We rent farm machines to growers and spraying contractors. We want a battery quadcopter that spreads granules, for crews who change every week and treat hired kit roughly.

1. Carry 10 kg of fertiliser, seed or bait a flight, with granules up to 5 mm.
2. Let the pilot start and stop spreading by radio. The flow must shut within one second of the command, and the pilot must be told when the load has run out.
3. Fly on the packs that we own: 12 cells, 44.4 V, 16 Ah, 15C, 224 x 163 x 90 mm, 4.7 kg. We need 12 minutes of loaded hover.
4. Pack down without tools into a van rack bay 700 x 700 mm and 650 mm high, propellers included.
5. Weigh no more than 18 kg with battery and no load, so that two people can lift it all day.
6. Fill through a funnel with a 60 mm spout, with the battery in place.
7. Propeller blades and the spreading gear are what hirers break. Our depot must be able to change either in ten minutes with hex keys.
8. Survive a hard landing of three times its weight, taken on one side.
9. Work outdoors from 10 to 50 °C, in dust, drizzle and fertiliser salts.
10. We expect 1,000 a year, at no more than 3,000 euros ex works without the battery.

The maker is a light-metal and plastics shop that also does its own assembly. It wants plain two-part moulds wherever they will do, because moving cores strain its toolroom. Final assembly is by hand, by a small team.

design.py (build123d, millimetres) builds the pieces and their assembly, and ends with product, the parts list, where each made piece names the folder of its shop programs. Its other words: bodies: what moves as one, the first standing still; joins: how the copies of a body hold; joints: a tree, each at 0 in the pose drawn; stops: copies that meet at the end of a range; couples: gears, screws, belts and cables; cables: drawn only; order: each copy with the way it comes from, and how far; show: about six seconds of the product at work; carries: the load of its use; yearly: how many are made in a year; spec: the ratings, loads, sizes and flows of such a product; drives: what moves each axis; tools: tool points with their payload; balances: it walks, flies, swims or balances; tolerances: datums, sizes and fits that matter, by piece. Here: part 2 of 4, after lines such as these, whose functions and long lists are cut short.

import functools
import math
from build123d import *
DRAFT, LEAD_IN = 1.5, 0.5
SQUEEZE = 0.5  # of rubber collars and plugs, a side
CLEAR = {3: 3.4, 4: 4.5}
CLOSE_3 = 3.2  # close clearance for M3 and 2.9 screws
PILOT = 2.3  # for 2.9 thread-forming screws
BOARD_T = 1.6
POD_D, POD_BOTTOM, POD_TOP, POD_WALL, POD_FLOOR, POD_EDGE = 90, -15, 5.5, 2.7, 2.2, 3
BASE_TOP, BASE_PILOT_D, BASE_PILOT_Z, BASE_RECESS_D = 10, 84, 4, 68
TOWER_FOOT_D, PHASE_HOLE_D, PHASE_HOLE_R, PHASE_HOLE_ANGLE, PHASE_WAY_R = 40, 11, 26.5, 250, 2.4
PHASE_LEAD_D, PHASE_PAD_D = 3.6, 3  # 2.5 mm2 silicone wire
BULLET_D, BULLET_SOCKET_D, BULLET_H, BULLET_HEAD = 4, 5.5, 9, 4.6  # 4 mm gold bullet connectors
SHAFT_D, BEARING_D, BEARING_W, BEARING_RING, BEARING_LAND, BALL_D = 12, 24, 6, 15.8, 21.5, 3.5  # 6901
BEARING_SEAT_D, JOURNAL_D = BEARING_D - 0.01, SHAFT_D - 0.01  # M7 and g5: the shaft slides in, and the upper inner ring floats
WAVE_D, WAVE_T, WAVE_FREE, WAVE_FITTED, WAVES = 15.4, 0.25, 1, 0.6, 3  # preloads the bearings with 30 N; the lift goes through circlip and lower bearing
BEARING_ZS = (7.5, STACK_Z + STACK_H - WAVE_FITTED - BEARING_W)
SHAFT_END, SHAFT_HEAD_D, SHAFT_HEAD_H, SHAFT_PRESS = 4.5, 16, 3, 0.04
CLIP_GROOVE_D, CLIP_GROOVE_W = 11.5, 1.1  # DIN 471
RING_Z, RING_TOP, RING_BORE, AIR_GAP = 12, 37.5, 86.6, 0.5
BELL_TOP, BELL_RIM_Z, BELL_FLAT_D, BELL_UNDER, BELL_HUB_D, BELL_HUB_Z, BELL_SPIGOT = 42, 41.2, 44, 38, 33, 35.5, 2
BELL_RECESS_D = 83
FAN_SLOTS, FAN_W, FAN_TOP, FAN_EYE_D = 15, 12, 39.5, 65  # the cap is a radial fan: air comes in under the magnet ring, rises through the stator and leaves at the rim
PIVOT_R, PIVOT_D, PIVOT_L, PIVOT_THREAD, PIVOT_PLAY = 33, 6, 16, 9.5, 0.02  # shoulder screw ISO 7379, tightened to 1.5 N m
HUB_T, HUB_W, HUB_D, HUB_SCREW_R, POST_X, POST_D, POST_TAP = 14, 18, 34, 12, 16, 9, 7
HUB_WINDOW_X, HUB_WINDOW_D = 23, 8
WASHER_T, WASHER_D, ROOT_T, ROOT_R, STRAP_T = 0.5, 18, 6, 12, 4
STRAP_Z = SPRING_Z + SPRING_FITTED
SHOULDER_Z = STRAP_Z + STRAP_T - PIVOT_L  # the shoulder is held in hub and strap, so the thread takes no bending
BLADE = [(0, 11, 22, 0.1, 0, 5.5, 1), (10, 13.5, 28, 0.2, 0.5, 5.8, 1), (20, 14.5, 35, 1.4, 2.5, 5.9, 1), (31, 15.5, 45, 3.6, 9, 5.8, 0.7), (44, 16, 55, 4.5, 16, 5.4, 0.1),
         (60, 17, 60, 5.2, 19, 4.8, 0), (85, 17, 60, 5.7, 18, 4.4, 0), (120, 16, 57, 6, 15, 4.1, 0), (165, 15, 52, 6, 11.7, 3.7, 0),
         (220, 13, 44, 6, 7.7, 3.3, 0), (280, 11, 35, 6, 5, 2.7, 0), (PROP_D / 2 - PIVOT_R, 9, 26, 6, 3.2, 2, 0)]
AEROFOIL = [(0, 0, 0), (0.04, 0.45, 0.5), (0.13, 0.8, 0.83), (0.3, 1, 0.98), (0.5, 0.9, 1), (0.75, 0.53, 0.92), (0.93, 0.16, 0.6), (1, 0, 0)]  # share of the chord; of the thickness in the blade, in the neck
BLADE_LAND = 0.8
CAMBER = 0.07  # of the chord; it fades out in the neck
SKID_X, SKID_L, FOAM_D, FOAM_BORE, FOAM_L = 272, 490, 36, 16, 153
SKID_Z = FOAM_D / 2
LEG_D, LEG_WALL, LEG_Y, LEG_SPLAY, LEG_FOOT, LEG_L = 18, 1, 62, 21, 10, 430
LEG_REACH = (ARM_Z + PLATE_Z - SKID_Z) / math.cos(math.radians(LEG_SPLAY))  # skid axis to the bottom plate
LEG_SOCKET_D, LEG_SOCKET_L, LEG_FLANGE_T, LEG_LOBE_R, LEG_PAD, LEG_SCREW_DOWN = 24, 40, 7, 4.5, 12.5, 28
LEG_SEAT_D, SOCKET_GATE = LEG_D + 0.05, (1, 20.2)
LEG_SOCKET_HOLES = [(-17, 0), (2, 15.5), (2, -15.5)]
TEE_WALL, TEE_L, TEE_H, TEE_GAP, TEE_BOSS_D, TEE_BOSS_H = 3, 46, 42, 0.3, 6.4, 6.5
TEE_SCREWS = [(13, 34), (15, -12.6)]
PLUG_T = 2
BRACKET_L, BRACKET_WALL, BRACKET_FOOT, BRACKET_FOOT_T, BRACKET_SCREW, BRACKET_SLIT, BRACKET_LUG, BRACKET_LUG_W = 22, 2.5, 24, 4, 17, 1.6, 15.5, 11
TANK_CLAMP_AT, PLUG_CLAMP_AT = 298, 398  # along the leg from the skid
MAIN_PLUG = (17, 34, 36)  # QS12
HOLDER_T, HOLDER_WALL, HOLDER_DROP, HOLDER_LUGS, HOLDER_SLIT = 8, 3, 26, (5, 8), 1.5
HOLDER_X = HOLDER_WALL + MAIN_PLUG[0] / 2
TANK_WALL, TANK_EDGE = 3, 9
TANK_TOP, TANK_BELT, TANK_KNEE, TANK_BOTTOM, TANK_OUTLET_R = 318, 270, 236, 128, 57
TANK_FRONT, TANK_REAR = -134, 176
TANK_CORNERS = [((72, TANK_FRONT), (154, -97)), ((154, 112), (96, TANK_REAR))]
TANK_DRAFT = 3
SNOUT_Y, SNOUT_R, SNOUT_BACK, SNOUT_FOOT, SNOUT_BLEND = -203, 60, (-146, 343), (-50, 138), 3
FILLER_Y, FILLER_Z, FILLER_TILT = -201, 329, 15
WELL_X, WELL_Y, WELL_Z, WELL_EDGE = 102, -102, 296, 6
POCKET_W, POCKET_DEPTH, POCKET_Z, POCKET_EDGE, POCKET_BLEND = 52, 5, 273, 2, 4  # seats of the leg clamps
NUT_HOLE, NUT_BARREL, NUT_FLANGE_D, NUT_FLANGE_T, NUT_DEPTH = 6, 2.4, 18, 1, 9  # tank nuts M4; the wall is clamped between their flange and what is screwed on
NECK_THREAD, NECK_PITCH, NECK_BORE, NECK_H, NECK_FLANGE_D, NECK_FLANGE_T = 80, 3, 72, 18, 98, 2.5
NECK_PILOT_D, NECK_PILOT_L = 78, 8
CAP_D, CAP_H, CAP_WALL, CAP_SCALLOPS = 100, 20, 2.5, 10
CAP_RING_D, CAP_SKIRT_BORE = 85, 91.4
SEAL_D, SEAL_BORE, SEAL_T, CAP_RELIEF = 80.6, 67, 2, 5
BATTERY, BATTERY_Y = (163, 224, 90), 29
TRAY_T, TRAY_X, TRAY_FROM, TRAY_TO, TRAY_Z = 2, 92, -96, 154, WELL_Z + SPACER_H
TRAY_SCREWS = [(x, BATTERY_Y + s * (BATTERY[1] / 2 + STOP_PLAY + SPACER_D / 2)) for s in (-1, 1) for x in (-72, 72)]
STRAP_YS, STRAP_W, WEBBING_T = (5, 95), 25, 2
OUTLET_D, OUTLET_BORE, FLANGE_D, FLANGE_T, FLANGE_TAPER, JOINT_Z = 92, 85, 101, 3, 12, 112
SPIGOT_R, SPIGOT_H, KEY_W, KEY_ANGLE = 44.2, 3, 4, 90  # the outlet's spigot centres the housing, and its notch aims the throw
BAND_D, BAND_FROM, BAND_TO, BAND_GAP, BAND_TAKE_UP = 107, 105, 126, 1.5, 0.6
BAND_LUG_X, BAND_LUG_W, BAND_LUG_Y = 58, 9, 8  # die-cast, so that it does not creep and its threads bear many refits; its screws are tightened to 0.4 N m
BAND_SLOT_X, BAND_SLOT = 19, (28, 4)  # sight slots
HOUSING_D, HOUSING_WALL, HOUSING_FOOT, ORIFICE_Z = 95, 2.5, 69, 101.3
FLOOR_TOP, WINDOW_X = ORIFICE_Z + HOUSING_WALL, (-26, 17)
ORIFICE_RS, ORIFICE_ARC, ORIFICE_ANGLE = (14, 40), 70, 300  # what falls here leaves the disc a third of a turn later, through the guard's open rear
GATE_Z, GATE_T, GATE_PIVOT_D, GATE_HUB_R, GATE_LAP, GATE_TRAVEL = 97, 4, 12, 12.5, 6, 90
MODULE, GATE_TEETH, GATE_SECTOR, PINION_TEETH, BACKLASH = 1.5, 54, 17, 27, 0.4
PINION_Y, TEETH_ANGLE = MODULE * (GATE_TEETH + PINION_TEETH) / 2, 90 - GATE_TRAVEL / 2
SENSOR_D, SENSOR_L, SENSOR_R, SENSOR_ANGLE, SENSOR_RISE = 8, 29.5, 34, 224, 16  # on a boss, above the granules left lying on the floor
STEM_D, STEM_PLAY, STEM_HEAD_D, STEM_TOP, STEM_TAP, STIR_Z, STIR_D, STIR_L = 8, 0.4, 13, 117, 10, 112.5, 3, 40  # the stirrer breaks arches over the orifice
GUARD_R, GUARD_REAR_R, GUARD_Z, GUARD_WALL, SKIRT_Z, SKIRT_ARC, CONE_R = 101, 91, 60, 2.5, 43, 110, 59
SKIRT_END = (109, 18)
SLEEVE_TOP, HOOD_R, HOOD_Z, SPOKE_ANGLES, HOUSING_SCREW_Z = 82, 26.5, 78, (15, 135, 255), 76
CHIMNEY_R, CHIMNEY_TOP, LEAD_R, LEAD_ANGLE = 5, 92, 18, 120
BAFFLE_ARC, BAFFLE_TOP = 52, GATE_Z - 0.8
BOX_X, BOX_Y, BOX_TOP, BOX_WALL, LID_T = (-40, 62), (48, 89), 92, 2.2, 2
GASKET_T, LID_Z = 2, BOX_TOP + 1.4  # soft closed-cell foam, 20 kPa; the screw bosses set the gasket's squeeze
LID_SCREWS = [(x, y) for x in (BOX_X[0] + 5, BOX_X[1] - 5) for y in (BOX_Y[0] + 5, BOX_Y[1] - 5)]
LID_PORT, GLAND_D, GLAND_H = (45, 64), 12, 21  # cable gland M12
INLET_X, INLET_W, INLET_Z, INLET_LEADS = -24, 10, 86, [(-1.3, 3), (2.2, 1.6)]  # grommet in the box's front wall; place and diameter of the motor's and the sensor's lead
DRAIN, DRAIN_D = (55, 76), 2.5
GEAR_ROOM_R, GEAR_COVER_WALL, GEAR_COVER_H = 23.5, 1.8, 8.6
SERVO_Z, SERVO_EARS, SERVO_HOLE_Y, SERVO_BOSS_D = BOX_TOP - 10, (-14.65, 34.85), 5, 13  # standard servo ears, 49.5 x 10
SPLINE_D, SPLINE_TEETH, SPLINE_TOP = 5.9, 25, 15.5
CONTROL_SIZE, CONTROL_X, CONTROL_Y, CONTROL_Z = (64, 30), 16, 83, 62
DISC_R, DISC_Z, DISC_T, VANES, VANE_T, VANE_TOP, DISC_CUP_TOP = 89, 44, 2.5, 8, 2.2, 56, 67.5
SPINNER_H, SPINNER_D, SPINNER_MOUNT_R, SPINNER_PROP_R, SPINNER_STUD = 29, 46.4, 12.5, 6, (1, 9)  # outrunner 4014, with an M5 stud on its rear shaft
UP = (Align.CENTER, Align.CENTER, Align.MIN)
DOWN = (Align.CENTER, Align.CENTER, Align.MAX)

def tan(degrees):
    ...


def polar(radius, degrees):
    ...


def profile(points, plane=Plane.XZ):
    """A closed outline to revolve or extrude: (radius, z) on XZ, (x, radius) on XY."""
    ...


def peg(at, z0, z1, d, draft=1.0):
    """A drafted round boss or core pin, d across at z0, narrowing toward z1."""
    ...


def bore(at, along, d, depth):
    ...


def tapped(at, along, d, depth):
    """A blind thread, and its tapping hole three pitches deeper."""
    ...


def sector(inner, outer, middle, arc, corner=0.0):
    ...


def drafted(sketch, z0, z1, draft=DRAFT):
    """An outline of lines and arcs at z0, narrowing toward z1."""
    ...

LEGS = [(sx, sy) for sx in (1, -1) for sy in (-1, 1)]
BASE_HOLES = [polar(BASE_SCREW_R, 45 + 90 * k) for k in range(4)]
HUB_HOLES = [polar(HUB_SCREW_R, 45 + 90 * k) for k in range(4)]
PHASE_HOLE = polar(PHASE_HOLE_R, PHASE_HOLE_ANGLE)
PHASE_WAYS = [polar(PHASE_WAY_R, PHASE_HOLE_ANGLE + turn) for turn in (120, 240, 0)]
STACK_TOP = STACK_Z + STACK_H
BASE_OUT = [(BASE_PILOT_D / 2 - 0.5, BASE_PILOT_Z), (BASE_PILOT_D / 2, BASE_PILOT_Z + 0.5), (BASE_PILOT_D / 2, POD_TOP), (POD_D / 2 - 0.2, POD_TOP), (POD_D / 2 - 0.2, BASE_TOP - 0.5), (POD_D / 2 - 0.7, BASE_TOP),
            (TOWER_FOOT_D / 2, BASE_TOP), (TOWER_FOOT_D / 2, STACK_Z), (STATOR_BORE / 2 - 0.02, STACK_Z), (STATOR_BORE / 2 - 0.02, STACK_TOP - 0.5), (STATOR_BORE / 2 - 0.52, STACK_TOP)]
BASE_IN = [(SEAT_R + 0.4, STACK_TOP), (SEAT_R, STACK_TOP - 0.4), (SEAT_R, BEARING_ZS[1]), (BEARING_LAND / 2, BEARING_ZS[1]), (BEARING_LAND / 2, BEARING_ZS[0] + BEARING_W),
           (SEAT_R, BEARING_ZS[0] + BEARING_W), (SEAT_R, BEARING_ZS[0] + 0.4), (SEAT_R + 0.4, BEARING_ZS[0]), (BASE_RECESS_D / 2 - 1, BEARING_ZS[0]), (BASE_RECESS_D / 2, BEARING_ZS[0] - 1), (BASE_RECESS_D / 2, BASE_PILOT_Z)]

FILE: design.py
def make_motor_base():
    with BuildPart() as base:
        revolve(profile(BASE_OUT + BASE_IN), Axis.Z)
        add([bore((*at, BASE_PILOT_Z), (0, 0, 1), 3, BASE_TOP - BASE_PILOT_Z) for at in BASE_HOLES], mode=Mode.SUBTRACT)
        add(bore((*PHASE_HOLE, BASE_PILOT_Z), (0, 0, 1), PHASE_HOLE_D, BASE_TOP - BASE_PILOT_Z), mode=Mode.SUBTRACT)
    return base.part


BELL_OUT = [(RING_BORE / 2 - 0.42, RING_TOP - BELL_SPIGOT), (RING_BORE / 2 - 0.02, RING_TOP - BELL_SPIGOT + 0.4), (RING_BORE / 2 - 0.02, RING_TOP), (POD_D / 2, RING_TOP), (POD_D / 2, BELL_RIM_Z - 0.7),
            (POD_D / 2 - 0.7, BELL_RIM_Z), (BELL_FLAT_D / 2, BELL_TOP)]
BELL_FACE = [(BEARING_RING / 2 - 0.2, STACK_TOP), (BEARING_RING / 2 - 0.2, BELL_HUB_Z), (BELL_HUB_D / 2, BELL_HUB_Z), (BELL_HUB_D / 2, FAN_TOP), (FAN_EYE_D / 2, FAN_TOP),
             (FAN_EYE_D / 2, BELL_UNDER), (BELL_RECESS_D / 2, BELL_UNDER), (BELL_RECESS_D / 2, BELL_HUB_Z)]
FAN_FROM = (BELL_HUB_D + FAN_EYE_D) / 4


def make_bell_cap():
    with BuildPart() as cap:
        revolve(profile(BELL_OUT + [(SHAFT_D / 2 + LEAD_IN, BELL_TOP), (SHAFT_D / 2, BELL_TOP - LEAD_IN), (SHAFT_D / 2, STACK_TOP)] + BELL_FACE), Axis.Z)
        add([bore((*at, BELL_TOP), (0, 0, -1), 3, BELL_TOP - BELL_HUB_Z) for at in HUB_HOLES], mode=Mode.SUBTRACT)
        with BuildSketch(Plane.XY.offset(FAN_TOP)):
            with PolarLocations(FAN_FROM, FAN_SLOTS):
                Rectangle(POD_D / 2, FAN_W, align=(Align.MIN, Align.CENTER))
        extrude(amount=BELL_HUB_Z - FAN_TOP, mode=Mode.SUBTRACT)
    return cap.part


CLIP_Z = BEARING_ZS[0] - CLIP_GROOVE_W
SHAFT_OUT = [(JOURNAL_D / 2 - 0.5, SHAFT_END), (JOURNAL_D / 2, SHAFT_END + 0.5), (JOURNAL_D / 2, STACK_TOP - 0.5), ((SHAFT_D + SHAFT_PRESS) / 2, STACK_TOP), ((SHAFT_D + SHAFT_PRESS) / 2, BELL_TOP),
             (SHAFT_HEAD_D / 2 - 0.03, BELL_TOP), (SHAFT_HEAD_D / 2 - 0.03, BELL_TOP + SHAFT_HEAD_H - 0.5), (SHAFT_HEAD_D / 2 - 0.53, BELL_TOP + SHAFT_HEAD_H)]


def make_rotor_shaft():
    with BuildPart() as shaft:
        revolve(profile([(0, SHAFT_END)] + SHAFT_OUT + [(0, BELL_TOP + SHAFT_HEAD_H)]), Axis.Z)
        revolve(profile([(CLIP_GROOVE_D / 2, CLIP_Z), (SHAFT_D, CLIP_Z), (SHAFT_D, BEARING_ZS[0]), (CLIP_GROOVE_D / 2, BEARING_ZS[0])]), Axis.Z, mode=Mode.SUBTRACT)
    return shaft.part


def make_propeller_hub():
    with BuildPart() as hub:
        with BuildSketch() as outline:
            SlotCenterToCenter(2 * PIVOT_R, HUB_W)
            Circle(HUB_D / 2)
            fillet(outline.vertices().filter_by(lambda v: abs(v.X) < HUB_D / 2), 6)
            Circle(SHAFT_HEAD_D / 2, mode=Mode.SUBTRACT)  # pilot on the shaft's head
            with Locations(HUB_HOLES):
                Circle(CLEAR[3] / 2, mode=Mode.SUBTRACT)
            with Locations((-PIVOT_R, 0), (PIVOT_R, 0)):
                Circle(2.5, mode=Mode.SUBTRACT)
        extrude(amount=HUB_T)
        with Locations((-POST_X, 0, HUB_T), (POST_X, 0, HUB_T)):
            Cylinder(POST_D / 2, STRAP_Z - BELL_TOP - HUB_T, align=UP)
        add([tapped((s * POST_X, 0, STRAP_Z - BELL_TOP), (0, 0, -1), 3, POST_TAP) for s in (-1, 1)], mode=Mode.SUBTRACT)
        add([bore((s * PIVOT_R, 0, SHOULDER_Z - BELL_TOP), (0, 0, 1), PIVOT_D, HUB_T) for s in (-1, 1)], mode=Mode.SUBTRACT)  # seats of the shoulders
        add([bore((s * HUB_WINDOW_X, -HUB_W, HUB_T / 2), (0, 1, 0), HUB_WINDOW_D, 2 * HUB_W) for s in (-1, 1)], mode=Mode.SUBTRACT)
    return hub.part


def make_hub_strap():
    with BuildPart() as strap:
        with BuildSketch() as outline:
            with Locations((-PIVOT_R, 0), (PIVOT_R, 0)):
                Circle(HUB_W / 2)
            Rectangle(2 * PIVOT_R, HUB_W - 4)
            fillet(outline.vertices().filter_by(lambda v: abs(v.X) < PIVOT_R and abs(v.Y) > 1), 6)
            SlotOverall(18, 7, mode=Mode.SUBTRACT)
            with Locations((-PIVOT_R, 0), (PIVOT_R, 0)):
                Circle(PIVOT_D / 2, mode=Mode.SUBTRACT)
            with Locations((-POST_X, 0), (POST_X, 0)):
                Circle(CLEAR[3] / 2, mode=Mode.SUBTRACT)
        extrude(amount=STRAP_T)
    return strap.part


def camber_point(row, share, lift=0.0):
    span, lead, chord, height, fall, _, oval = row
    return Vector(span, lead - share * chord, height - share * fall + 4 * CAMBER * (1 - oval) * chord * share * (1 - share) + lift)


def blade_rows(count=35):
    """The blade's stations at even steps, on smooth curves through those listed."""
    rates = [[(v - u) / (b[0] - a[0]) for u, v in zip(a, b)] for a, b in zip(BLADE, BLADE[1:])]
    slopes = [rates[0], *([2 * p * q / (p + q) if p * q > 0 else 0 for p, q in zip(a, b)] for a, b in zip(rates, rates[1:])), rates[-1]]
    rows = []
    for i in range(count):
        span = BLADE[-1][0] * i / (count - 1)
        k = max(j for j in range(len(BLADE) - 1) if BLADE[j][0] <= span)
        h = BLADE[k + 1][0] - BLADE[k][0]
        t = (span - BLADE[k][0]) / h
        rows.append([(1 + 2 * t) * (1 - t) ** 2 * a + t * (1 - t) ** 2 * h * p + t * t * (3 - 2 * t) * b + t * t * (t - 1) * h * q for a, b, p, q in zip(BLADE[k], BLADE[k + 1], slopes[k], slopes[k + 1])])
    return rows


def blade_section(row):
    thick, oval = row[5:]
    skins = [[camber_point(row, share, s * (BLADE_LAND + (foil + oval * (neck - foil)) * (thick - BLADE_LAND)) / 2) for share, foil, neck in AEROFOIL] for s in (1, -1)]
    steps = [math.acos(1 - 2 * share) + share for share, _, _ in AEROFOIL]
    return Wire([*(Edge.make_spline(skin, parameters=steps) for skin in skins), *(Edge.make_line(skins[0][k], skins[1][k]) for k in (0, -1))])


@functools.cache
def make_blade_ccw():
    with BuildPart() as blade:
        add(Solid.make_loft([blade_section(row) for row in blade_rows()]))
        add([peg((0, 0), 0, s * ROOT_T / 2, 2 * ROOT_R, 3) for s in (-1, 1)])
        Cylinder(PIVOT_D / 2 + 0.1, 2 * ROOT_T, mode=Mode.SUBTRACT)
    return blade.part


def make_blade_cw():
    with BuildPart() as blade:
        add(make_blade_ccw())
        mirror(about=Plane.XZ, mode=Mode.REPLACE)
    return blade.part


# ---------------------------------------------------------------- landing gear

def make_leg():
    with BuildPart() as leg:
        Cylinder(LEG_D / 2, LEG_L, align=UP)
        Cylinder(LEG_D / 2 - LEG_WALL, LEG_L, align=UP, mode=Mode.SUBTRACT)
        add(bore((0, LEG_D / 2, LEG_REACH - LEG_FOOT - LEG_SCREW_DOWN), (0, -1, 0), CLOSE_3, LEG_D), mode=Mode.SUBTRACT)
    return leg.part


def make_skid():
    with BuildPart() as skid:
        Cylinder(LEG_D / 2, SKID_L - 2 * PLUG_T)
        Cylinder(LEG_D / 2 - LEG_WALL, SKID_L, mode=Mode.SUBTRACT)
    return skid.part


def make_skid_sleeve():
    with BuildPart() as sleeve:
        Cylinder(FOAM_D / 2, FOAM_L, align=UP)
        Cylinder(FOAM_BORE / 2, FOAM_L, align=UP, mode=Mode.SUBTRACT)
    return sleeve.part


SOCKET_FLOOR = LEG_FOOT + LEG_L - LEG_REACH  # end of the leg, from the plate
SOCKET_FACE = Plane.XY.rotated((0, LEG_SPLAY, 0))  # the plate's underside, seen from the leg


def socket_casting():
    """z runs up the leg, and is the pull of the die."""
    slant = math.cos(math.radians(LEG_SPLAY))
    with BuildPart() as casting:
        for x, y in LEG_SOCKET_HOLES:
            with BuildSketch(mode=Mode.PRIVATE) as lobe:
                reach = (x * slant - 1, y)
                SlotCenterPoint((reach[0] / 2, y / 2), reach, 2 * LEG_LOBE_R + 0.6)
            add(drafted(lobe.sketch, 10, -14))
        split(bisect_by=SOCKET_FACE.offset(-LEG_FLANGE_T), keep=Keep.TOP)
        add(peg((0, 0), 10, -LEG_SOCKET_L, LEG_SOCKET_D + 1, 1.2))
        with BuildSketch(mode=Mode.PRIVATE) as pads:
            RectangleRounded(9, 2 * LEG_PAD + 1.6, 1)
        add(drafted(pads.sketch, 10, -LEG_SCREW_DOWN - 6, 1.2))
        with Locations((*SOCKET_GATE, 0)):
            Box(3.4, 1.6, 7, align=(Align.CENTER, Align.MAX, Align.CENTER))  # land where the gate is trimmed
        split(bisect_by=SOCKET_FACE, keep=Keep.BOTTOM)
        add(peg((0, 0), -LEG_SOCKET_L, 10, LEG_D - 1, 1.5), mode=Mode.SUBTRACT)
    return casting.part


def make_leg_socket():
    seat = LEG_SEAT_D / 2
    with BuildPart() as socket:
        add(socket_casting())
        revolve(profile([(0, -LEG_SOCKET_L), (seat + LEAD_IN, -LEG_SOCKET_L), (seat, LEAD_IN - LEG_SOCKET_L), (seat, SOCKET_FLOOR), (0, SOCKET_FLOOR + seat * tan(31))]), Axis.Z, mode=Mode.SUBTRACT)  # drilled for the leg
        add(bore((0, LEG_PAD + 1, -LEG_SCREW_DOWN), (0, -1, 0), CLOSE_3, 2 * LEG_PAD + 2), mode=Mode.SUBTRACT)
        add([bore(SOCKET_FACE.from_local_coords((x, y, 0)), -SOCKET_FACE.z_dir, 4, LEG_FLANGE_T + 3) for x, y in LEG_SOCKET_HOLES], mode=Mode.SUBTRACT)
    return socket.part


def make_tee_half():
    """x runs along the skid, y up the leg. Two like halves make a tee: each has two through holes and two pilots."""
    r = LEG_D / 2 + TEE_WALL
    with BuildPart() as half:
        add([bore((-TEE_L / 2, 0, 0), (1, 0, 0), 2 * r, TEE_L), bore((0, 0, 0), (0, 1, 0), 2 * r - 0.4, TEE_H)])
        add(bore((0, TEE_SCREWS[0][1] - 4, 0), (0, 1, 0), 2 * r + 1.6, 8))  # band
        with BuildSketch(mode=Mode.PRIVATE) as ends:
            with Locations((0, TEE_H / 2 - r)):
                Rectangle(TEE_L, TEE_H + 2 * r)
        add(drafted(ends.sketch, TEE_GAP, 2 * r), mode=Mode.INTERSECT)
        for s in (-1, 1):
            for (x, y), root in zip(TEE_SCREWS, ((LEG_D / 2, TEE_SCREWS[0][1]), (TEE_SCREWS[1][0], -LEG_D / 2))):
                with BuildSketch(mode=Mode.PRIVATE) as lug:
                    SlotCenterPoint((s * (x + root[0]) / 2, (y + root[1]) / 2), (s * x, y), TEE_BOSS_D)
                add(drafted(lug.sketch, TEE_GAP, TEE_BOSS_H))
                add(peg((s * x, y), 2 * r, TEE_BOSS_H, 6.6), mode=Mode.SUBTRACT)
                add(peg((s * x, y), TEE_GAP, TEE_BOSS_H, 3.3 if s > 0 else PILOT + 0.06, 0.5), mode=Mode.SUBTRACT)
        add([bore((-TEE_L, 0, 0), (1, 0, 0), LEG_D, 2 * TEE_L), bore((0, 0, 0), (0, 1, 0), LEG_D, 2 * TEE_H)], mode=Mode.SUBTRACT)
    return half.part


def bracket_section():
    """The leg runs along z; the foot lies toward -x, the pinch lugs toward +x."""
    r = LEG_D / 2 + BRACKET_WALL
    with BuildSketch() as section:
        Circle(r)
        with Locations(((BRACKET_LUG + 4) / 2, 0)):
            Rectangle(BRACKET_LUG + 4, BRACKET_LUG_W)
        with Locations((-BRACKET_FOOT / 2, 0)):
            Rectangle(BRACKET_FOOT, 5)
        with Locations((BRACKET_FOOT_T / 2 - BRACKET_FOOT, 0)):
            Rectangle(BRACKET_FOOT_T, 2 * BRACKET_SCREW + 9)
        fillet(section.vertices().filter_by(lambda v: abs(v.Y) > 1), 1)
        Circle(LEG_D / 2, mode=Mode.SUBTRACT)
        with Locations((BRACKET_LUG, 0)):
            Rectangle(BRACKET_LUG, BRACKET_SLIT, mode=Mode.SUBTRACT)
    return section.sketch


def make_leg_clamp():
    with BuildPart() as clamp:
        extrude(bracket_section(), BRACKET_L / 2, both=True)
        add([bore((BRACKET_LUG, 0, 0), (0, 1, 0), CLEAR[3], 6), bore((BRACKET_LUG, 0, 0), (0, -1, 0), 3, 6)], mode=Mode.SUBTRACT)
        add([bore((-BRACKET_FOOT, s * BRACKET_SCREW, 0), (1, 0, 0), CLEAR[4], BRACKET_FOOT_T) for s in (-1, 1)], mode=Mode.SUBTRACT)
    return clamp.part


def holder_outline():
    """A slit ring round the main socket. One screw along x holds it to a leg clamp and draws it shut."""
    wide, _, high = MAIN_PLUG
    with BuildSketch() as outline:
        with Locations((HOLDER_X, HOLDER_DROP)):
            RectangleRounded(wide + 2 * HOLDER_WALL, high + 2 * HOLDER_WALL, 2 + HOLDER_WALL)
        with Locations((0, -5)):
            RectangleRounded(sum(HOLDER_LUGS) + HOLDER_SLIT, HOLDER_DROP, 1, align=Align.MIN)
        with Locations((HOLDER_X, HOLDER_DROP)):
            RectangleRounded(wide, high + 0.3, 2, mode=Mode.SUBTRACT)
        with Locations((HOLDER_LUGS[0] + HOLDER_SLIT / 2, 0)):
            Rectangle(HOLDER_SLIT, HOLDER_DROP, mode=Mode.SUBTRACT)
    return outline.sketch


def make_plug_holder():
    with BuildPart() as holder:
        extrude(holder_outline(), HOLDER_T)
        for d, depth in ((CLEAR[4], HOLDER_LUGS[0]), (4, 2 * HOLDER_X)):
            add(bore((0, 0, HOLDER_T / 2), (1, 0, 0), d, depth), mode=Mode.SUBTRACT)
    return holder.part


def on_leg(sx, along, sy=0):
    """A place on a leg's axis: z up the leg, x outward."""
    return Pos(sx * SKID_X, sy * LEG_Y, SKID_Z) * Rot(0, 0, 90 - 90 * sx) * Rot(0, -LEG_SPLAY, 0) * Pos(0, 0, along)


def on_clamp(sx, sy, along):
    """A leg clamp's place, with y pointing away from the other leg."""
    return on_leg(sx, along, sy) * Rot(0 if sx * sy > 0 else 180, 0, 0)


# ---------------------------------------------------------------- tank

FILLER = Plane((0, FILLER_Y, FILLER_Z), x_dir=(1, 0, 0), z_dir=(0, *polar(1, 90 + FILLER_TILT)))
TANK_NUTS = ([on_clamp(sx, sy, TANK_CLAMP_AT) * Pos(-BRACKET_FOOT, s * BRACKET_SCREW, 0) * Rot(0, 90, 0) for sx, sy in LEGS for s in (-1, 1)]
             + [Pos(x, y, WELL_Z) for x, y in TRAY_SCREWS])


def trimmed(solid, faces, inset):
    """What is left of a solid inside the planes (point, outward normal), each moved in by inset."""
    for point, normal in faces:
        solid = solid.split(Plane(point, z_dir=normal).offset(-inset), keep=Keep.BOTTOM)
    return solid


def rounded(solid, radius):
    """A solid grown by radius all round, so that its edges have that radius."""
    return solid.offset_3d(None, radius, kind=Kind.ARC).solid()


def blended(solid, radius):
    """A solid with a fillet on every sharp edge, the longest first."""
    normals = {}
    for face in solid.faces():
        for edge in face.edges().filter_by(lambda e: e.length > 0.001):
            normals.setdefault(edge, []).append(face.normal_at(edge @ 0.5))
    sharp = [edge for edge, pair in normals.items() if pair[0].dot(pair[-1]) < 0.995]
    return solid.fillet(radius, sorted(sharp, key=lambda e: [round(v, 2) for v in (-e.length, *e.bounding_box().center())]))


@functools.cache
def tank_cores():
    """Hopper, snout, battery well and the clamps' pockets, each smaller by its edge radius."""
    side = on_leg(1, TANK_CLAMP_AT) * Pos(POCKET_DEPTH - BRACKET_FOOT, 0, 0)
    side_x = side.position.X + (side.position.Z - TANK_BELT) * tan(LEG_SPLAY)
    walls = [((0, TANK_FRONT), (0, -1), TANK_DRAFT), ((0, TANK_REAR), (0, 1), 4 * TANK_DRAFT)]
    for s in (1, -1):
        walls.append(((s * side_x, 0), (s, 0), LEG_SPLAY))
        walls += [((s * ax, ay), (s * (by - ay), ax - bx), lean) for ((ax, ay), (bx, by)), lean in zip(TANK_CORNERS, (TANK_DRAFT, 4 * TANK_DRAFT))]
    faces = [((0, 0, TANK_TOP), (0, 0, 1)), ((0, 0, TANK_BOTTOM), (0, 0, -1))]
    for point, out, lean in walls:
        out = Vector(out).normalized()
        reach = Vector(point).dot(out)
        knee = reach - (TANK_BELT - TANK_KNEE) * tan(TANK_DRAFT)
        faces += [(out * reach + Vector(0, 0, TANK_BELT), out + Vector(0, 0, tan(lean))), (out * reach + Vector(0, 0, TANK_BELT), out - Vector(0, 0, tan(TANK_DRAFT))),
                  (out * knee + Vector(0, 0, TANK_KNEE), out - Vector(0, 0, (knee - TANK_OUTLET_R) / (TANK_KNEE - TANK_BOTTOM)))]
    block = Solid.make_box(600, 600, 600, Plane((-300, -300, 0)))
    hopper = trimmed(block, faces, TANK_EDGE)
    stadium = Face(Wire([Edge.make_three_point_arc((TANK_EDGE - SNOUT_R, SNOUT_Y), (0, SNOUT_Y - SNOUT_R + TANK_EDGE), (SNOUT_R - TANK_EDGE, SNOUT_Y)),
                         *Wire.make_polygon([(SNOUT_R - TANK_EDGE, SNOUT_Y), (SNOUT_R - TANK_EDGE, 0), (TANK_EDGE - SNOUT_R, 0), (TANK_EDGE - SNOUT_R, SNOUT_Y)], close=False).edges()]))
    stadium = stadium if stadium.normal_at().Z > 0 else -stadium
    chin = Vector(0, SNOUT_Y - SNOUT_R, TANK_BELT - 6)
    slope = Vector(0, *SNOUT_FOOT) - chin
    snout = trimmed(drafted(stadium, TANK_BELT, TANK_TOP + 50, 1.5).fuse(drafted(stadium, TANK_BELT, TANK_BOTTOM, 5)).solid(),
                    [(FILLER.origin, FILLER.z_dir), ((0, *SNOUT_BACK), (0, 1, 0.7)), (chin, (0, slope.Z, -slope.Y)), ((0, SNOUT_FOOT[0] - 10, 0), (0, 1, 0))], TANK_EDGE)
    well = trimmed(block, [((0, 0, WELL_Z), (0, 0, -1)), ((0, WELL_Y, WELL_Z), (0, -1, -0.2)), *(((s * WELL_X, 0, WELL_Z), (s, 0, -0.2)) for s in (1, -1))], WELL_EDGE)
    pockets = []
    for sx, sy in LEGS:
        seat = on_leg(sx, TANK_CLAMP_AT, sy) * Pos(-BRACKET_FOOT, 0, 0)
        out = seat.x_axis.direction
        pockets.append(trimmed(block, [(seat.position, -out), ((seat.position.X + sx * (seat.position.Z - POCKET_Z) * tan(LEG_SPLAY), 0, POCKET_Z), (-0.1 * sx, 0, -1)),
                                       *((seat.position + Vector(0, s * POCKET_W / 2), Vector(0, s) - out * 0.6) for s in (-1, 1))], POCKET_EDGE))
    return hopper, snout, well, pockets


@functools.cache
def tank_skin(inset):
    hopper, snout, well, pockets = tank_cores()
    skin = blended(rounded(hopper, TANK_EDGE - inset).fuse(rounded(snout, TANK_EDGE - inset)).solid(), SNOUT_BLEND + inset)
    skin = blended(skin.cut(rounded(well, WELL_EDGE + inset)).solid(), WELL_EDGE - inset)
    return blended(skin.cut(*(rounded(pocket, POCKET_EDGE + inset) for pocket in pockets)).solid(), POCKET_BLEND - inset)


@functools.cache
def make_tank():
    with BuildPart() as tank:
        add(tank_skin(0))
        add(tank_skin(TANK_WALL), mode=Mode.SUBTRACT)
        add([bore(FILLER.origin, -FILLER.z_dir, NECK_PILOT_D + 0.2, TANK_WALL + 1), bore((0, 0, TANK_BOTTOM), (0, 0, 1), OUTLET_BORE, TANK_WALL + 1)], mode=Mode.SUBTRACT)
        add([Solid.make_cylinder(NUT_HOLE / 2, TANK_WALL + 2).moved(place * Pos(0, 0, -TANK_WALL - 1)) for place in TANK_NUTS], mode=Mode.SUBTRACT)
    return tank.part


NECK_OUT = [(NECK_FLANGE_D / 2, 0), (NECK_FLANGE_D / 2, NECK_FLANGE_T), (NECK_THREAD / 2 - 2, NECK_FLANGE_T), (NECK_THREAD / 2 - 2, NECK_FLANGE_T + 4.5), (NECK_THREAD / 2, NECK_FLANGE_T + 4.5),
            (NECK_THREAD / 2, NECK_H - 1.5), (NECK_THREAD / 2 - 1.5, NECK_H)]
NECK_IN = [(NECK_BORE / 2 - (NECK_H + NECK_PILOT_L) * tan(0.7), NECK_H), (NECK_BORE / 2, -NECK_PILOT_L), (NECK_PILOT_D / 2 - 0.1, -NECK_PILOT_L), (NECK_PILOT_D / 2, 0)]


def make_filler_neck():
    # The thread is turned after moulding
    with BuildPart() as neck:
        revolve(profile(NECK_OUT + NECK_IN), Axis.Z)
    return neck.part


def flange_height(d):
    """The flanges of outlet and housing thicken inward, so that the collar wedges them together."""
    return FLANGE_T + (FLANGE_D - d) / 2 * tan(FLANGE_TAPER)


def make_outlet_neck():
    top, pilot, inner = TANK_BOTTOM - JOINT_Z, OUTLET_BORE / 2 - 0.1, OUTLET_BORE / 2 + 0.1
    with BuildPart() as neck:
        revolve(profile([(inner, -SPIGOT_H), (SPIGOT_R - 0.4, -SPIGOT_H), (SPIGOT_R, 0), (FLANGE_D / 2, 0), (FLANGE_D / 2, FLANGE_T), (OUTLET_D / 2, flange_height(OUTLET_D)), (OUTLET_D / 2 - 0.2, top),
                         (pilot, top), (pilot, top + TANK_WALL), (pilot - 1.3, top + TANK_WALL)]), Axis.Z)
        with Locations(Location(polar(SPIGOT_R, KEY_ANGLE), KEY_ANGLE)):
            Box(6, KEY_W + 0.4, SPIGOT_H, align=DOWN, mode=Mode.SUBTRACT)
    return neck.part


CAP_INSIDE = CAP_H - CAP_WALL - 0.5
CAP_Z = NECK_H + SEAL_T * 0.85 - CAP_INSIDE


def cap_moulding():
    r = CAP_D / 2
    with BuildPart() as cap:
        add(peg((0, 0), 0, CAP_H, CAP_D, 2))
        fillet(cap.edges().filter_by(GeomType.CIRCLE).sort_by(Axis.Z)[-1], 2.5)
        add([peg(polar(r + 22, 360 * k / CAP_SCALLOPS), CAP_H + 1, -1, 49, 2.5) for k in range(CAP_SCALLOPS)], mode=Mode.SUBTRACT)  # finger grips
        revolve(profile([(CAP_RING_D / 2, 0), (CAP_SKIRT_BORE / 2, 0), (CAP_SKIRT_BORE / 2 - 0.4, CAP_INSIDE), (CAP_RING_D / 2 + 0.4, CAP_INSIDE)]), Axis.Z, mode=Mode.SUBTRACT)  # between skirt and threaded ring
        with BuildSketch(Plane.XY.offset(CAP_H)):
            for k in range(4):
                add(sector(13, r - 8, 90 * k, 82, 2))
            Circle(10)
            Circle(7, mode=Mode.SUBTRACT)
        extrude(amount=-0.7, mode=Mode.SUBTRACT)  # sunk panels between four spokes
        add(bore((0, 0, CAP_H), (0, 0, -1), 2, CAP_H), mode=Mode.SUBTRACT)  # vent
    return cap.part


def make_filler_cap():
    # The thread is turned after moulding
    with BuildPart() as cap:
        add(cap_moulding())
        revolve(profile([(0, 0), (NECK_THREAD / 2, 0), (NECK_THREAD / 2, CAP_INSIDE - CAP_RELIEF), (SEAL_D / 2, CAP_INSIDE - CAP_RELIEF), (SEAL_D / 2, CAP_INSIDE), (0, CAP_INSIDE)]), Axis.Z, mode=Mode.SUBTRACT)
    return cap.part


def make_cap_seal():
    with BuildPart() as seal:
        Cylinder(SEAL_D / 2 + 0.04, SEAL_T, align=DOWN)
        Cylinder(SEAL_BORE / 2, SEAL_T, align=DOWN, mode=Mode.SUBTRACT)
    return seal.part


def make_battery_tray():
    with BuildPart() as tray:
        with BuildSketch():
            with Locations((0, (TRAY_FROM + TRAY_TO) / 2)):
                RectangleRounded(2 * TRAY_X, TRAY_TO - TRAY_FROM, 10)
            with Locations([Location((s * 36, TRAY_FROM + 38 + 21 * k), s * 25) for s in (-1, 1) for k in range(9)]):
                SlotOverall(58, 7, mode=Mode.SUBTRACT)  # drain and cooling slots
            with Locations([(s * (BATTERY[0] / 2 + 1), y) for s in (-1, 1) for y in STRAP_YS]):
                SlotOverall(STRAP_W + 6, 5, rotation=90, mode=Mode.SUBTRACT)
            with Locations(TRAY_SCREWS):
                Circle(CLEAR[4] / 2, mode=Mode.SUBTRACT)
        extrude(amount=TRAY_T)
    return tray.part


# ---------------------------------------------------------------- spreader

BAND_BORES = (HOUSING_D / 2 + BAND_TAKE_UP, OUTLET_D / 2 + BAND_TAKE_UP)


def collar_casting():
    """Two like halves wedge the flanges of outlet and housing together, and touch nothing but their flanks. It bulges toward +y; z = 0 is the flanges' joint."""
    low, high, r, groove = BAND_FROM - JOINT_Z, BAND_TO - JOINT_Z, BAND_D / 2, FLANGE_D / 2 + 0.8
    lower, upper = BAND_BORES
    across = Plane((0, 0, 0), x_dir=(1, 0, 0), z_dir=(0, 1, 0))
    with BuildPart() as half:
        revolve(profile([(lower, low), (lower + 2.4, low + 0.5), (r, -FLANGE_T - 2), (r, FLANGE_T + 2), (upper + 2.6, FLANGE_T + 3), (upper + 2.6, high - 0.7),
                         (upper, high), (upper, flange_height(2 * upper)), (groove, flange_height(2 * groove)), (groove, -flange_height(2 * groove)),
                         (lower, -flange_height(2 * lower))]), Axis.Z)
        split(bisect_by=Plane.XZ.offset(-BAND_GAP), keep=Keep.BOTTOM)
        with BuildSketch(mode=Mode.PRIVATE) as lug:
            RectangleRounded(BAND_LUG_W + 2, BAND_LUG_W, 2)
        with BuildSketch(mode=Mode.PRIVATE) as slot:
            SlotOverall(*BAND_SLOT)
        for s in (-1, 1):
            add(across * Pos(s * (BAND_LUG_X - 1), 0) * drafted(lug.sketch, BAND_GAP, BAND_LUG_Y, 2))
            add(across * Pos(s * BAND_SLOT_X, -FLANGE_T - 6.4) * drafted(slot.sketch, upper + 3, r / 2, 2), mode=Mode.SUBTRACT)
    return half.part

def make_collar_half():
    with BuildPart() as half:
        add(collar_casting())
        add([bore((s * BAND_LUG_X, 0, 0), (0, 1, 0), d, BAND_LUG_Y) for s, d in ((1, CLEAR[4]), (-1, 4))], mode=Mode.SUBTRACT)
    return half.part


def housing_radius(z):
    return HOUSING_D / 2 - (JOINT_Z - flange_height(HOUSING_D) - z) * tan(0.7)


def radial_holes(d, depth):
    return [bore((*polar(HOUSING_D / 2 + 1, a), HOUSING_SCREW_Z), (*polar(-1, a), 0), d, depth) for a in SPOKE_ANGLES]


SENSOR_AT, STEM_BORE_R, PIVOT_END = polar(SENSOR_R, SENSOR_ANGLE), STEM_D / 2 + STEM_PLAY, GATE_Z - 3.5


def housing_moulding():
    r, inner, (left, right) = HOUSING_D / 2, housing_radius(HOUSING_FOOT) - HOUSING_WALL + 0.3, WINDOW_X
    with BuildPart() as housing:
        revolve(profile([(housing_radius(HOUSING_FOOT), HOUSING_FOOT), (r, JOINT_Z - flange_height(HOUSING_D)), (FLANGE_D / 2, JOINT_Z - FLANGE_T), (FLANGE_D / 2, JOINT_Z), (r - 3, JOINT_Z), (r - 3.6, FLOOR_TOP),
                         (STEM_BORE_R + 0.1, FLOOR_TOP), (STEM_BORE_R, PIVOT_END), (GATE_PIVOT_D / 2 - 0.07, PIVOT_END), (GATE_PIVOT_D / 2, ORIFICE_Z), (inner - 0.4, ORIFICE_Z), (inner, HOUSING_FOOT)]), Axis.Z)
        extrude(sector(*ORIFICE_RS, ORIFICE_ANGLE, ORIFICE_ARC, 3).moved(Pos(0, 0, ORIFICE_Z)), HOUSING_WALL, mode=Mode.SUBTRACT)
        add(peg(SENSOR_AT, FLOOR_TOP - 0.5, FLOOR_TOP + SENSOR_RISE, 13.6))
        add(peg(SENSOR_AT, ORIFICE_Z, FLOOR_TOP + SENSOR_RISE, SENSOR_D + 0.5, 0.5), mode=Mode.SUBTRACT)
        with BuildSketch(mode=Mode.PRIVATE) as key:
            with Locations(Location(polar(r - 3, KEY_ANGLE), KEY_ANGLE)):
                RectangleRounded(4, KEY_W + 0.2, 0.5)
        add(drafted(key.sketch, FLOOR_TOP, JOINT_Z - 0.5, 1))
        with BuildSketch(Plane.XZ.offset(-r - 1)):
            Polygon((left - 1, HOUSING_FOOT), (right + 1, HOUSING_FOOT), (right, ORIFICE_Z), (left, ORIFICE_Z), align=None)
        extrude(amount=r / 3, mode=Mode.SUBTRACT)  # way for the pinion and the leads
    return housing.part


def make_spreader_housing():
    with BuildPart() as housing:
        add(housing_moulding())
        add(radial_holes(CLOSE_3, 6), mode=Mode.SUBTRACT)
    return housing.part


SERVO_HOLES = [(x, PINION_Y + s * SERVO_HOLE_Y) for x in SERVO_EARS for s in (-1, 1)]
SPINNER_HOLES = [polar(SPINNER_MOUNT_R, 90 * k) for k in range(4)]
DISC_HOLES = [polar(SPINNER_PROP_R, 90 * k) for k in range(4)]
GUARD_UNDER = GUARD_Z - GUARD_WALL
GUARD_SLEEVE_R = housing_radius(HOUSING_FOOT) - HOUSING_WALL + 0.15


def box_outline(inset=0.0):
    with BuildSketch() as outline:
        with Locations((sum(BOX_X) / 2, sum(BOX_Y) / 2)):
            RectangleRounded(BOX_X[1] - BOX_X[0] - 2 * inset, BOX_Y[1] - BOX_Y[0] - 2 * inset, 5 - inset)
    return outline.sketch


def inlet_outline(width):
    """The notch in the drive box's front wall, or the grommet in it; y is up."""
    with BuildSketch() as outline:
        with Locations((INLET_X, INLET_Z)):
            Circle(width / 2)
            Rectangle(width, BOX_TOP - INLET_Z, align=UP[1:])
        with Locations((INLET_X, BOX_TOP)):
            Rectangle(width, width, align=UP[1:], mode=Mode.SUBTRACT)
    return outline.sketch


def skirt_outline(inset=0.0, past=0.0):
    """Round in front, flaring toward the open rear."""
    (x, y), (end_x, end_y) = polar(GUARD_R - inset, SKIRT_ARC / 2 - 90), SKIRT_END
    with BuildSketch() as outline:
        with BuildLine():
            ThreePointArc((-x, y), (0, inset - GUARD_R), (x, y))
            Polyline((x, y), (end_x - 1.06 * inset + past / 3, end_y + past), (1.06 * inset - end_x - past / 3, end_y + past), (-x, y))
        make_face()
    return outline.sketch


def guard_outline():
    with BuildSketch() as outline:
        Circle(GUARD_REAR_R)
        add(skirt_outline())
        add(box_outline(-0.5))
    return outline.sketch


@functools.cache
def guard_moulding():
    w, r, shoulder = GUARD_WALL, GUARD_SLEEVE_R, housing_radius(HOUSING_FOOT)
    with BuildPart() as guard:
        add(drafted(skirt_outline(), GUARD_UNDER, SKIRT_Z, 1))
        add(drafted(skirt_outline(w - 0.3, 5), SKIRT_Z, GUARD_UNDER, 1), mode=Mode.SUBTRACT)
        add(drafted(box_outline(), GUARD_Z, BOX_TOP, 0.7))
        add(drafted(box_outline(BOX_WALL), BOX_TOP, GUARD_Z, 0.7), mode=Mode.SUBTRACT)
        extrude(Plane.XZ.offset(-BOX_Y[0]) * inlet_outline(INLET_W - 2 * SQUEEZE), -2 * BOX_WALL, mode=Mode.SUBTRACT)
        extrude(guard_outline().moved(Pos(0, 0, GUARD_UNDER)), w, dir=(0, 0, 1))
        revolve(profile([(0, GUARD_Z), (CONE_R, GUARD_Z), (shoulder + 0.6, HOUSING_FOOT), (r, HOUSING_FOOT), (r - 0.2, SLEEVE_TOP), (0, SLEEVE_TOP)]), Axis.Z)
        for a in (215, 325):  # stiffening ribs
            with BuildSketch(mode=Mode.PRIVATE) as rib:
                SlotCenterPoint(polar((CONE_R + GUARD_R) / 2 - 6, a), polar(GUARD_R - 6, a), 2)
            add(drafted(rib.sketch, GUARD_Z, GUARD_Z + 2.5))
        add([peg(at, GUARD_Z, SERVO_Z, 7, 0.7) for at in SERVO_HOLES] + [peg(at, GUARD_Z, LID_Z, 7.6, 0.7) for at in LID_SCREWS])
        for s in (-1, 1):  # card guides for the control board
            with BuildSketch(mode=Mode.PRIVATE) as guide:
                with Locations((CONTROL_X + s * (CONTROL_SIZE[0] / 2 + 0.5), CONTROL_Y + 0.5)):
                    Rectangle(4.6, 9)
            add(drafted(guide.sketch, GUARD_Z, CONTROL_Z + 16, 0.7))
        with BuildSketch(mode=Mode.PRIVATE) as slot:
            with Locations((CONTROL_X, CONTROL_Y - BOARD_T / 2)):
                Rectangle(CONTROL_SIZE[0] + 0.6, BOARD_T + 0.5)
        add(drafted(slot.sketch, CONTROL_Z + 16, CONTROL_Z, 0.6), mode=Mode.SUBTRACT)
        revolve(profile([(0, GUARD_UNDER), (CONE_R - 1, GUARD_UNDER), (r - w, HOUSING_FOOT - 0.5), (r - w + 0.3, SLEEVE_TOP), (0, SLEEVE_TOP)]), Axis.Z, mode=Mode.SUBTRACT)
        add(drafted(sector(r - w + 0.35, r - 0.25, 90, BAFFLE_ARC), SLEEVE_TOP, BAFFLE_TOP, 0.7))  # fills the housing's window under the pinion
        for a in SPOKE_ANGLES:
            with BuildSketch(mode=Mode.PRIVATE) as spoke:
                SlotCenterPoint(polar((HOOD_R + r) / 2 - 1.2, a), polar(r - 2, a), 2.6)
            with BuildSketch(mode=Mode.PRIVATE) as pad:
                SlotCenterPoint(polar(r - 7.5, a), polar(r - 3.6, a), 5.8)
            add([drafted(s.sketch, HOUSING_FOOT - 0.5, HOOD_Z + w, 1) for s in (spoke, pad)])
        revolve(profile([(CHIMNEY_R, HOOD_Z), (HOOD_R - 2.6, HOOD_Z), (HOOD_R - 2.3, HOUSING_FOOT - 0.5), (HOOD_R, HOUSING_FOOT - 0.5), (HOOD_R - 0.3, HOOD_Z), (HOOD_R - 3, HOOD_Z + w),
                         (CHIMNEY_R + 2, HOOD_Z + w), (CHIMNEY_R + 1.8, CHIMNEY_TOP), (CHIMNEY_R + 0.2, CHIMNEY_TOP), (CHIMNEY_R, HOOD_Z + w)]), Axis.Z)  # the chimney keeps granules off the motor's bearing
        add([bore((*at, HOOD_Z), (0, 0, 1), CLEAR[3], w) for at in SPINNER_HOLES] + [bore((*polar(LEAD_R, LEAD_ANGLE), HOOD_Z), (0, 0, 1), 5, w)], mode=Mode.SUBTRACT)
        add([peg(at, SERVO_Z, SERVO_Z - 14, PILOT + 0.1, 0.5) for at in SERVO_HOLES] + [peg(at, LID_Z, LID_Z - 14, PILOT + 0.1, 0.5) for at in LID_SCREWS], mode=Mode.SUBTRACT)
        add([peg(at, GUARD_UNDER, LID_Z - 16, 3.8, 0.7) for at in LID_SCREWS], mode=Mode.SUBTRACT)
        add(bore((*DRAIN, GUARD_UNDER), (0, 0, 1), DRAIN_D, w), mode=Mode.SUBTRACT)
    return guard.part


def make_spreader_guard():
    with BuildPart() as guard:
        add(guard_moulding())
        add(radial_holes(PILOT, 16), mode=Mode.SUBTRACT)
    return guard.part


def make_drive_lid():
    """It lies under the pinion, and seals on the box's rim and on the servo's top. It is metal, to keep the soft foam squeezed between its corner screws."""
    with BuildPart() as lid:
        with BuildSketch():
            add(box_outline(0.4))
            with Locations(LID_SCREWS):
                Circle(CLOSE_3 / 2, mode=Mode.SUBTRACT)
            with Locations(LID_PORT):
                Circle(GLAND_D / 2 + 0.2, mode=Mode.SUBTRACT)
            with Locations((0, PINION_Y)):
                Circle(SERVO_BOSS_D / 2 + 0.5, mode=Mode.SUBTRACT)
        extrude(amount=LID_T)
    return lid.part


GASKET_HOLES = [((0, PINION_Y), SERVO_BOSS_D - 0.6), (LID_PORT, 21), *((at, 6.5) for at in LID_SCREWS)]  # it is stretched over the servo's boss and the screws' bosses


def make_lid_gasket():
    with BuildPart() as gasket:
        with BuildSketch():
            add(box_outline(-0.6))
            for at, d in GASKET_HOLES:
                with Locations(at):
                    Circle(d / 2, mode=Mode.SUBTRACT)
        extrude(amount=GASKET_T)
    return gasket.part


def gear_room(grow):
    with BuildSketch() as outline:
        with Locations((0, PINION_Y)):
            Circle(GEAR_ROOM_R + grow)
            Rectangle(2 * (GEAR_ROOM_R + grow), PINION_Y / 2, align=DOWN[1:])
    return outline.sketch


def make_pinion_cover():
    """A hood on the lid, open toward the housing, under the lid's two left screws."""
    w = GEAR_COVER_WALL
    with BuildPart() as cover:
        with BuildSketch():
            add(box_outline(0.4))
            with Locations((0, PINION_Y)):
                Rectangle(PINION_Y * 2, PINION_Y * 2, align=(Align.MAX, Align.CENTER), mode=Mode.INTERSECT)
            with Locations(LID_SCREWS[:2]):
                Circle(CLOSE_3 / 2, mode=Mode.SUBTRACT)
        extrude(amount=w)
        add(drafted(gear_room(w), 0, GEAR_COVER_H))
        add(drafted(gear_room(0), 0, GEAR_COVER_H - w), mode=Mode.SUBTRACT)
        add(peg((0, 0), 0, GEAR_COVER_H, HOUSING_D + 1, -1), mode=Mode.SUBTRACT)
    return cover.part


STEM_FOOT = HOOD_Z + SPINNER_STUD[0]
STEM_OUT = [(STEM_D / 2 - 0.4, STEM_FOOT), (STEM_D / 2, STEM_FOOT + 0.4), (STEM_D / 2, FLOOR_TOP + 0.6), (STEM_HEAD_D / 2, FLOOR_TOP + 0.6), (STEM_HEAD_D / 2, STEM_TOP - 2), (STEM_HEAD_D / 2 - 3, STEM_TOP)]


def make_stirrer_stem():
    """It screws onto the disc motor's rear shaft, and its drag tightens it. The head roofs the hole in the housing's floor."""
    with BuildPart() as stem:
        revolve(profile([(0, STEM_FOOT), *STEM_OUT, (0, STEM_TOP)]), Axis.Z)
        add(tapped((0, 0, STEM_FOOT), (0, 0, 1), 5, STEM_TAP), mode=Mode.SUBTRACT)
        add(bore((-STEM_HEAD_D, 0, STIR_Z), (1, 0, 0), STIR_D, 2 * STEM_HEAD_D), mode=Mode.SUBTRACT)
    return stem.part


def gear_edges(teeth, angles):
    """Involute teeth, 20 degrees, at the given angles, joined along the root circle."""
    pitch = MODULE * teeth / 2
    base, root, tip = pitch * math.cos(math.radians(20)), pitch - 1.25 * MODULE, pitch + MODULE
    involute = lambda r: math.degrees(math.tan(math.acos(min(base / r, 1))) - math.acos(min(base / r, 1)))
    half = lambda r: math.degrees((math.pi * MODULE / 2 - BACKLASH / 2) / (2 * pitch)) + involute(pitch) - involute(r)
    edges = []
    for k, a in enumerate(angles):
        edges += [Edge.make_three_point_arc(*(polar(r, a + s * half(r)) for r in (root, pitch, tip))) for s in (-1, 1)]
        edges.append(Edge.make_line(polar(tip, a - half(tip)), polar(tip, a + half(tip))))
        if k + 1 < len(angles) or len(angles) == teeth:
            edges.append(Edge.make_line(polar(root, a + half(root)), polar(root, a + 360 / teeth - half(root))))
    return edges, polar(root, angles[0] - half(root)), polar(root, angles[-1] + half(root))


def gate_outline():
    """A plain shutter, and teeth that never come under the orifice."""
    edges, first, last = gear_edges(GATE_TEETH, [TEETH_ANGLE + 360 / GATE_TEETH * (k - GATE_SECTOR // 2) for k in range(GATE_SECTOR)])
    start, end = ORIFICE_ANGLE - 360 - ORIFICE_ARC / 2 - GATE_LAP, math.degrees(math.atan2(first[1], first[0]))
    with BuildSketch() as outline:
        make_face(edges + [Edge.make_line(last, (0, 0)), Edge.make_line((0, 0), first)])
        add(sector(0, ORIFICE_RS[1] + 2, (start + end - 4) / 2, end - 4 - start))
        add(sector(0, math.hypot(*first), end - 2, 4))
        Circle(GATE_HUB_R)
        Circle(GATE_PIVOT_D / 2 + 0.15, mode=Mode.SUBTRACT)
    return outline.sketch


def make_gate():
    with BuildPart() as gate:
        extrude(gate_outline(), GATE_T, dir=(0, 0, 1))
    return gate.part


def spline(d):
    return profile([polar(d / 2 - 0.25 * (k % 2), 180 * k / SPLINE_TEETH) for k in range(2 * SPLINE_TEETH)], Plane.XY)


def make_gate_pinion():
    seat, first = SERVO_Z + SPLINE_TOP - GATE_Z, 270 + (GATE_TEETH * (90 - TEETH_ANGLE) + 180) / PINION_TEETH
    with BuildPart() as pinion:
        with BuildSketch():
            make_face(gear_edges(PINION_TEETH, [first + 360 * k / PINION_TEETH for k in range(PINION_TEETH)])[0])
        extrude(amount=GATE_T)
        Cylinder(5, 3, align=DOWN)
        extrude(spline(SPLINE_D + 0.04).moved(Pos(0, 0, -3)), seat + 3, dir=(0, 0, 1), mode=Mode.SUBTRACT)  # 25-tooth servo spline
        add(bore((0, 0, seat + 1.5), (0, 0, 1), 6.6, GATE_T), mode=Mode.SUBTRACT)
        Cylinder(1.6, 2 * GATE_T, mode=Mode.SUBTRACT)
    return pinion.part


DISC_SEAT = HOOD_Z - SPINNER_H


def make_spreader_disc():
    t, r = DISC_T, HOOD_R
    with BuildPart() as disc:
        for k in range(VANES):
            with BuildSketch(mode=Mode.PRIVATE) as vane:
                SlotCenterPoint(polar((r + DISC_R) / 2 - 0.8, 360 * k / VANES), polar(DISC_R - 1.6, 360 * k / VANES), VANE_T)
            add(drafted(vane.sketch, DISC_Z + t, VANE_TOP, 1))
        revolve(profile([(0, DISC_Z), (DISC_R, DISC_Z), (DISC_R, DISC_Z + t), (r + 14, DISC_Z + t), (r, DISC_SEAT), (r - 0.3, DISC_CUP_TOP), (r - 2, DISC_CUP_TOP), (r - 2.3, DISC_SEAT), (0, DISC_SEAT)]), Axis.Z)
        revolve(profile([(0, DISC_Z), (r + 13.4, DISC_Z), (r - 0.6, DISC_SEAT - t), (0, DISC_SEAT - t)]), Axis.Z, mode=Mode.SUBTRACT)
        add([bore((*at, DISC_SEAT), (0, 0, -1), CLOSE_3, t) for at in DISC_HOLES] + [bore((0, 0, DISC_SEAT), (0, 0, -1), 4.1, t)], mode=Mode.SUBTRACT)
    return disc.part


def make_spreader_board():
    with BuildPart() as board:
        Box(*CONTROL_SIZE, BOARD_T, align=UP)
    return board.part


# ---------------------------------------------------------------- bought parts

def hex_socket(across, top, depth):
    return Solid.extrude(profile([polar(across / math.sqrt(3), 60 * k) for k in range(6)], Plane.XY.offset(top)), (0, 0, -depth))


def shank(d, length):
    return [(0, -length), (0.38 * d, -length), (d / 2, 0.12 * d - length), (d / 2, 0)]


def make_cap_screw(d, length):
    with BuildPart() as screw:
        revolve(profile(shank(d, length) + [(0.75 * d + 0.5, 0), (0.75 * d + 0.5, 0.9 * d), (0.67 * d + 0.5, d), (0, d)]), Axis.Z)
        add(hex_socket(d / 2 + 1, d, 0.55 * d), mode=Mode.SUBTRACT)
    return screw.part


def make_button_screw(d, length):
    with BuildPart() as screw:
        with BuildSketch(Plane.XZ):
            with BuildLine():
                Polyline((0.38 * d, 0.55 * d), (0, 0.55 * d), *shank(d, length), (0.95 * d, 0), (0.95 * d, 0.08 * d))
                RadiusArc((0.38 * d, 0.55 * d), (0.95 * d, 0.08 * d), d)
            make_face()
        revolve(axis=Axis.Z)
        add(hex_socket(d / 2 + 0.5, 0.55 * d, 0.33 * d), mode=Mode.SUBTRACT)
    return screw.part


def make_tapping_screw(length):
    with BuildPart() as screw:
        revolve(profile([(0, -length), (0.3, -length), (1.45, 2.3 - length), (1.45, 0), (2.75, 0), (2.75, 1.4), (1.8, 2.4), (0, 2.4)]), Axis.Z)
        with Locations((0, 0, 2.4)):
            Box(3, 0.7, 2.4, mode=Mode.SUBTRACT)
            Box(0.7, 3, 2.4, mode=Mode.SUBTRACT)
    return screw.part


def make_set_screw(length):
    with BuildPart() as screw:
        revolve(profile(shank(4, length) + [(0, 0)]), Axis.Z)
        add(hex_socket(2, 0, 1.5), mode=Mode.SUBTRACT)
    return screw.part


def make_shoulder_screw():
    with BuildPart() as screw:
        neck, top, r = [(2.5, -2.4), (1.93, -2.4), (1.93, 0)], PIVOT_L + 4.5, (PIVOT_D - PIVOT_PLAY) / 2
        revolve(profile(shank(5, PIVOT_THREAD)[:-1] + neck + [(r, 0), (r, PIVOT_L), (5, PIVOT_L), (5, top - 0.4), (4.6, top), (0, top)]), Axis.Z)
        add(hex_socket(3, top, 2.4), mode=Mode.SUBTRACT)
    return screw.part


def make_ring(outside, inside, height):
    with BuildPart() as ring:
        Cylinder(outside / 2, height, align=UP)
        Cylinder(inside / 2, height, align=UP, mode=Mode.SUBTRACT)
    return ring.part


def make_hexagon(across, inside, height, collar=0.0):
    """A nut or a standoff; collar is the height of a nylon insert."""
    with BuildPart() as nut:
        add(hex_socket(across, height, height))
        if collar:
            Cylinder(0.46 * across, height + collar, align=UP)
        Cylinder(inside / 2, height + collar, align=UP, mode=Mode.SUBTRACT)
    return nut.part


def make_revolved(points):
    with BuildPart() as part:
        revolve(profile(points), Axis.Z)
    return part.part


def make_grommet(hole, inside, rim, panel, lip=2):
    return make_revolved([(inside / 2, -lip), (rim / 2 - 1, -lip), (rim / 2, 0), (hole / 2, 0), (hole / 2, panel), (rim / 2, panel), (rim / 2 - 1, panel + lip), (inside / 2, panel + lip)])


def make_phase_grommet():
    with BuildPart() as grommet:
        add(make_grommet(PHASE_HOLE_D + SQUEEZE, 0, PHASE_HOLE_D + 2, BASE_TOP - BEARING_ZS[0], 1))
        with Locations(PHASE_WAYS):
            Cylinder(PHASE_LEAD_D / 2, PHASE_HOLE_D, mode=Mode.SUBTRACT)
    return grommet.part


def make_phase_socket():
    r, pin = BULLET_SOCKET_D / 2, PHASE_PAD_D / 2 - 0.1
    return make_revolved([(0, -BOARD_T), (pin, -BOARD_T), (pin, 0), (r, 0), (r, BULLET_H), (BULLET_D / 2, BULLET_H), (BULLET_D / 2, 1), (0, 1)])


def make_phase_plug():
    """Its lead leaves toward -x."""
    with BuildPart() as plug:
        Cylinder((BULLET_D + PLUG_GRIP) / 2, BULLET_H - 1.5, align=DOWN)
        Cylinder(3.5, BULLET_HEAD, align=UP)
        Box(BULLET_H, 5, BULLET_HEAD, align=(Align.MAX, Align.CENTER, Align.MIN))
    return plug.part


def make_inlet_grommet():
    with BuildPart() as grommet:
        for width, start, thick in ((INLET_W + 2.4, -0.8, 1), (INLET_W, 0.2, BOX_WALL), (INLET_W + 2.4, BOX_WALL + 0.2, 1)):
            extrude(Plane.XZ.offset(-BOX_Y[0] - start) * inlet_outline(width), thick, dir=(0, 1, 0))
        add([bore((INLET_X + x, BOX_Y[0] - 1, INLET_Z), (0, 1, 0), d, 3 * BOX_WALL) for x, d in INLET_LEADS], mode=Mode.SUBTRACT)
    return grommet.part


def make_wave_spring(count=24):
    height = lambda k: (WAVE_FREE - WAVE_T) * (1 + math.cos(2 * math.pi * WAVES * k / count)) / 2
    rails = [Edge.make_spline([(*polar(d / 2, 360 * k / count), height(k) + up) for k in range(count)], periodic=True, parameters=list(range(count + 1)))
             for d, up in ((SHAFT_D + 0.2, 0), (WAVE_D, 0), (WAVE_D, WAVE_T), (SHAFT_D + 0.2, WAVE_T))]
    spring = Solid(Shell([Face.make_surface_from_curves(a, b) for a, b in zip(rails, rails[1:] + rails[:1])]))
    return spring if spring.volume > 0 else Solid(spring.wrapped.Complemented())


def make_tank_nut():
    r, wall, end = NUT_HOLE / 2 + 0.04, -TANK_WALL, NUT_BARREL - TANK_WALL
    return make_revolved([(2, end), (r - 0.3, end), (r, end - 0.3), (r, wall), (NUT_FLANGE_D / 2, wall), (NUT_FLANGE_D / 2, wall - NUT_FLANGE_T), (3.2, wall - NUT_FLANGE_T), (3.2, end - NUT_DEPTH - 1),
                          (0, end - NUT_DEPTH - 1), (0, end - NUT_DEPTH), (2, end - NUT_DEPTH)])
